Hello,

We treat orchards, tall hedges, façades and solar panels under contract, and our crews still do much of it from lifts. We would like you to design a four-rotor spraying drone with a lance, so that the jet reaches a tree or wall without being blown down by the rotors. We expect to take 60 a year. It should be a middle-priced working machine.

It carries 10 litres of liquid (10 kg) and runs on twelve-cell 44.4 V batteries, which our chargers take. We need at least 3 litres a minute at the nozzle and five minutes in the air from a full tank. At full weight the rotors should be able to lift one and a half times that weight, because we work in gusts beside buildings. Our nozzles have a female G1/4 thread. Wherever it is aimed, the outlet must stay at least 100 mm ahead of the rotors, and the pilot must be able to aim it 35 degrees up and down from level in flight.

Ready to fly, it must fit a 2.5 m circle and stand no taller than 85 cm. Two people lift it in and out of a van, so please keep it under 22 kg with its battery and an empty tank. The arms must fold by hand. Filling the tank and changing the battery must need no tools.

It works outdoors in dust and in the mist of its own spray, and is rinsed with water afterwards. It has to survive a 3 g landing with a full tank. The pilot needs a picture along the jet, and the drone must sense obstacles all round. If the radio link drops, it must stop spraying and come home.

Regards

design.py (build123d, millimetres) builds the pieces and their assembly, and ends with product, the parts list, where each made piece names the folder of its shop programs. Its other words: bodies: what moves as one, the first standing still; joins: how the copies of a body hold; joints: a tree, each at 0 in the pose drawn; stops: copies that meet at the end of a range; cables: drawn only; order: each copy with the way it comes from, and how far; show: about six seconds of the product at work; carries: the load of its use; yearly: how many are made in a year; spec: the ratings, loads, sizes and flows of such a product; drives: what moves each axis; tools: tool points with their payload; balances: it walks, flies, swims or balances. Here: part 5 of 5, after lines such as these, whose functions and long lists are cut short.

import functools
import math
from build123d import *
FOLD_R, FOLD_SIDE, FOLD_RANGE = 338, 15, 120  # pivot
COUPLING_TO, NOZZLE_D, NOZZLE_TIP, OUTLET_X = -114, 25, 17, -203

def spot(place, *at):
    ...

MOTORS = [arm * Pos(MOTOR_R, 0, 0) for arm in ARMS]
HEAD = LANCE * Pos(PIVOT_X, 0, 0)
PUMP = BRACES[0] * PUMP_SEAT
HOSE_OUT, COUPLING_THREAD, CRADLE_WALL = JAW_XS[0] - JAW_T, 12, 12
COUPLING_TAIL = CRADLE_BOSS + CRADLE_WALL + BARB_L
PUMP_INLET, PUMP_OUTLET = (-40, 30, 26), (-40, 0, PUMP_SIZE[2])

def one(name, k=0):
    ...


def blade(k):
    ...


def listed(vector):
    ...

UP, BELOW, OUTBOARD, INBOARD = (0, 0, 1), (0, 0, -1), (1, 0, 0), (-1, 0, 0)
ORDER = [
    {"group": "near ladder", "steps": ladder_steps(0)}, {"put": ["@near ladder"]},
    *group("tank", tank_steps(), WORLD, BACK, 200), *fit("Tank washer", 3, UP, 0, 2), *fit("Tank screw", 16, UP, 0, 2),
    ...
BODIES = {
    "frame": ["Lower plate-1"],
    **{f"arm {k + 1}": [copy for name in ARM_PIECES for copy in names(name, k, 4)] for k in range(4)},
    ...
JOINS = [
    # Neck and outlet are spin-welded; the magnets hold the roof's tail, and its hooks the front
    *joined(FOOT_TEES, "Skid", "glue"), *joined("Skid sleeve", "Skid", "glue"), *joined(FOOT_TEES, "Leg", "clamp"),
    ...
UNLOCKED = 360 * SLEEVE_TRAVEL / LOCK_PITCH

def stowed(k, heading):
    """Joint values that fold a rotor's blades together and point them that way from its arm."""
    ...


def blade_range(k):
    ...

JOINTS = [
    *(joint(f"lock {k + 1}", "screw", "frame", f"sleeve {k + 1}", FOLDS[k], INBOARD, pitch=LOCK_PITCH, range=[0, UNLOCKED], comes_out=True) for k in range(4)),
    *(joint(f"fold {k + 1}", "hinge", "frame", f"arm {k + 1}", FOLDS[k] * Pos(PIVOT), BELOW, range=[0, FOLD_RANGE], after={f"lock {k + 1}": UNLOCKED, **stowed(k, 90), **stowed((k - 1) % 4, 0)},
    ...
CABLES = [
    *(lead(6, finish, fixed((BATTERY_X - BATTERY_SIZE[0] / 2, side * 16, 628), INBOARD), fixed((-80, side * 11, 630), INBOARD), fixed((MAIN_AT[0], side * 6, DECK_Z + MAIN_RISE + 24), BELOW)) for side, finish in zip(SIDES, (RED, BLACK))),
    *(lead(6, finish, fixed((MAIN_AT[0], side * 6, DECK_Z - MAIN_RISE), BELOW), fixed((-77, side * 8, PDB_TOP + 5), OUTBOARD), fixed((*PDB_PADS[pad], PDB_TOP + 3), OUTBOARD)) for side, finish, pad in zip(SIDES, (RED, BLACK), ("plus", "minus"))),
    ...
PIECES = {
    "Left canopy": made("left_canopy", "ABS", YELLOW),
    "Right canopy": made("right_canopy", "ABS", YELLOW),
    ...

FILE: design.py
SPRAYING = [{"move": {**{f"rotor {k + 1}": turn for k in range(4)}, "nozzle pitch": pitch}, "seconds": seconds, "steady": True} for turn, pitch, seconds in ((720, 35, 1), (2160, -35, 1.6), (2880, 0, 0.9))]
STOWING = [{"move": {**{name: value + 2880 * name.startswith("rotor") for k in range(4) for name, value in stowed(k, 90).items()}, **{f"lock {k + 1}": UNLOCKED for k in range(4)}}, "seconds": 1.2},
           {"move": {f"fold {k + 1}": FOLD_RANGE for k in range(4)}, "seconds": 1.5}]

product = {
    "name": "Four-rotor spraying drone with lance",
    "yearly": 60,
    "pieces": PIECES,
    "bodies": BODIES,
    "joins": JOINS,
    "joints": JOINTS,
    "stops": [*({"joint": f"fold {k + 1}", "at": at, "between": [one("Fold knuckle", k), one("Fold root", k)]} for k in range(4) for at in (0, FOLD_RANGE)),
              *({"joint": f"blade {k + 1}", "at": at, "between": [blade(k), one("Hub", k // 3)]} for k in range(12) for at in blade_range(k))],
    # A rotor hovers its share of 29.3 kg with 3 N m (32 A) at 2790 rpm. On 44.4 V it reaches 3720 rpm, 5.4 N m and 128 N, 1.8 times its share;
    # on a full pack the controller's 60 A hold it to 5.6 N m and 132 N. The servo's own driver limits it to 3 N m
    "drives": [*({"joint": f"rotor {k + 1}", "by": [one("Stator", k), one("Magnet ring", k)], "rated": 3.5, "peak": 5.6, "speed": 22300, "brake": False} for k in range(4)),
               {"joint": "nozzle pitch", "by": ["Servo-1", "Servo horn-1"], "rated": 2, "peak": 3, "speed": 60, "brake": False}],
    "tools": [{"on": "Nozzle-1", "at": listed(spot(HEAD, OUTLET_X, 0, 0)), "payload_kg": 0.4}, {"on": "Tank-1", "at": [0, 0, 300], "payload_kg": 10}],
    "balances": True,
    "carries": [{"on": ["Tank-1"], "newtons": 100}],
    "cables": CABLES,
    "order": ORDER,
    "show": SPRAYING + STOWING,
    "spec": {"grams": 16800,  # dry, with the battery
             "volts": 44.4,
             "mates": [["Coupling-1", "G1/4"]],
             "loads": [{"on": "Motor mount-1", "newtons": 150, "way": UP, "at": listed(MOTORS[0].position)},  # a rotor's full thrust in a gust
                       {"on": "Battery-1", "newtons": 130, "way": INBOARD},  # 3 g in a hard landing
                       *({"in": copy, "bar": 0.03} for copy in ("Tank-1", "Filler cap-1")), {"in": "Nozzle-1", "bar": 4}],  # the cap lets air in; a blocked nozzle gets the bypass valve's pressure
             "flows": [{"of": "water", "bar": 3.5, "in": listed(spot(HEAD, COUPLING_TAIL - 2, 0, 0)), "out": listed(spot(HEAD, OUTLET_X + 1, 0, 0)), "bore": 1.5},
                       {"of": "water", "bar": 3.5, "in": listed(spot(PUMP, *PUMP_OUTLET)), "out": listed(spot(HEAD, HOSE_OUT + 2, 0, 0)), "bore": 4}]},
}
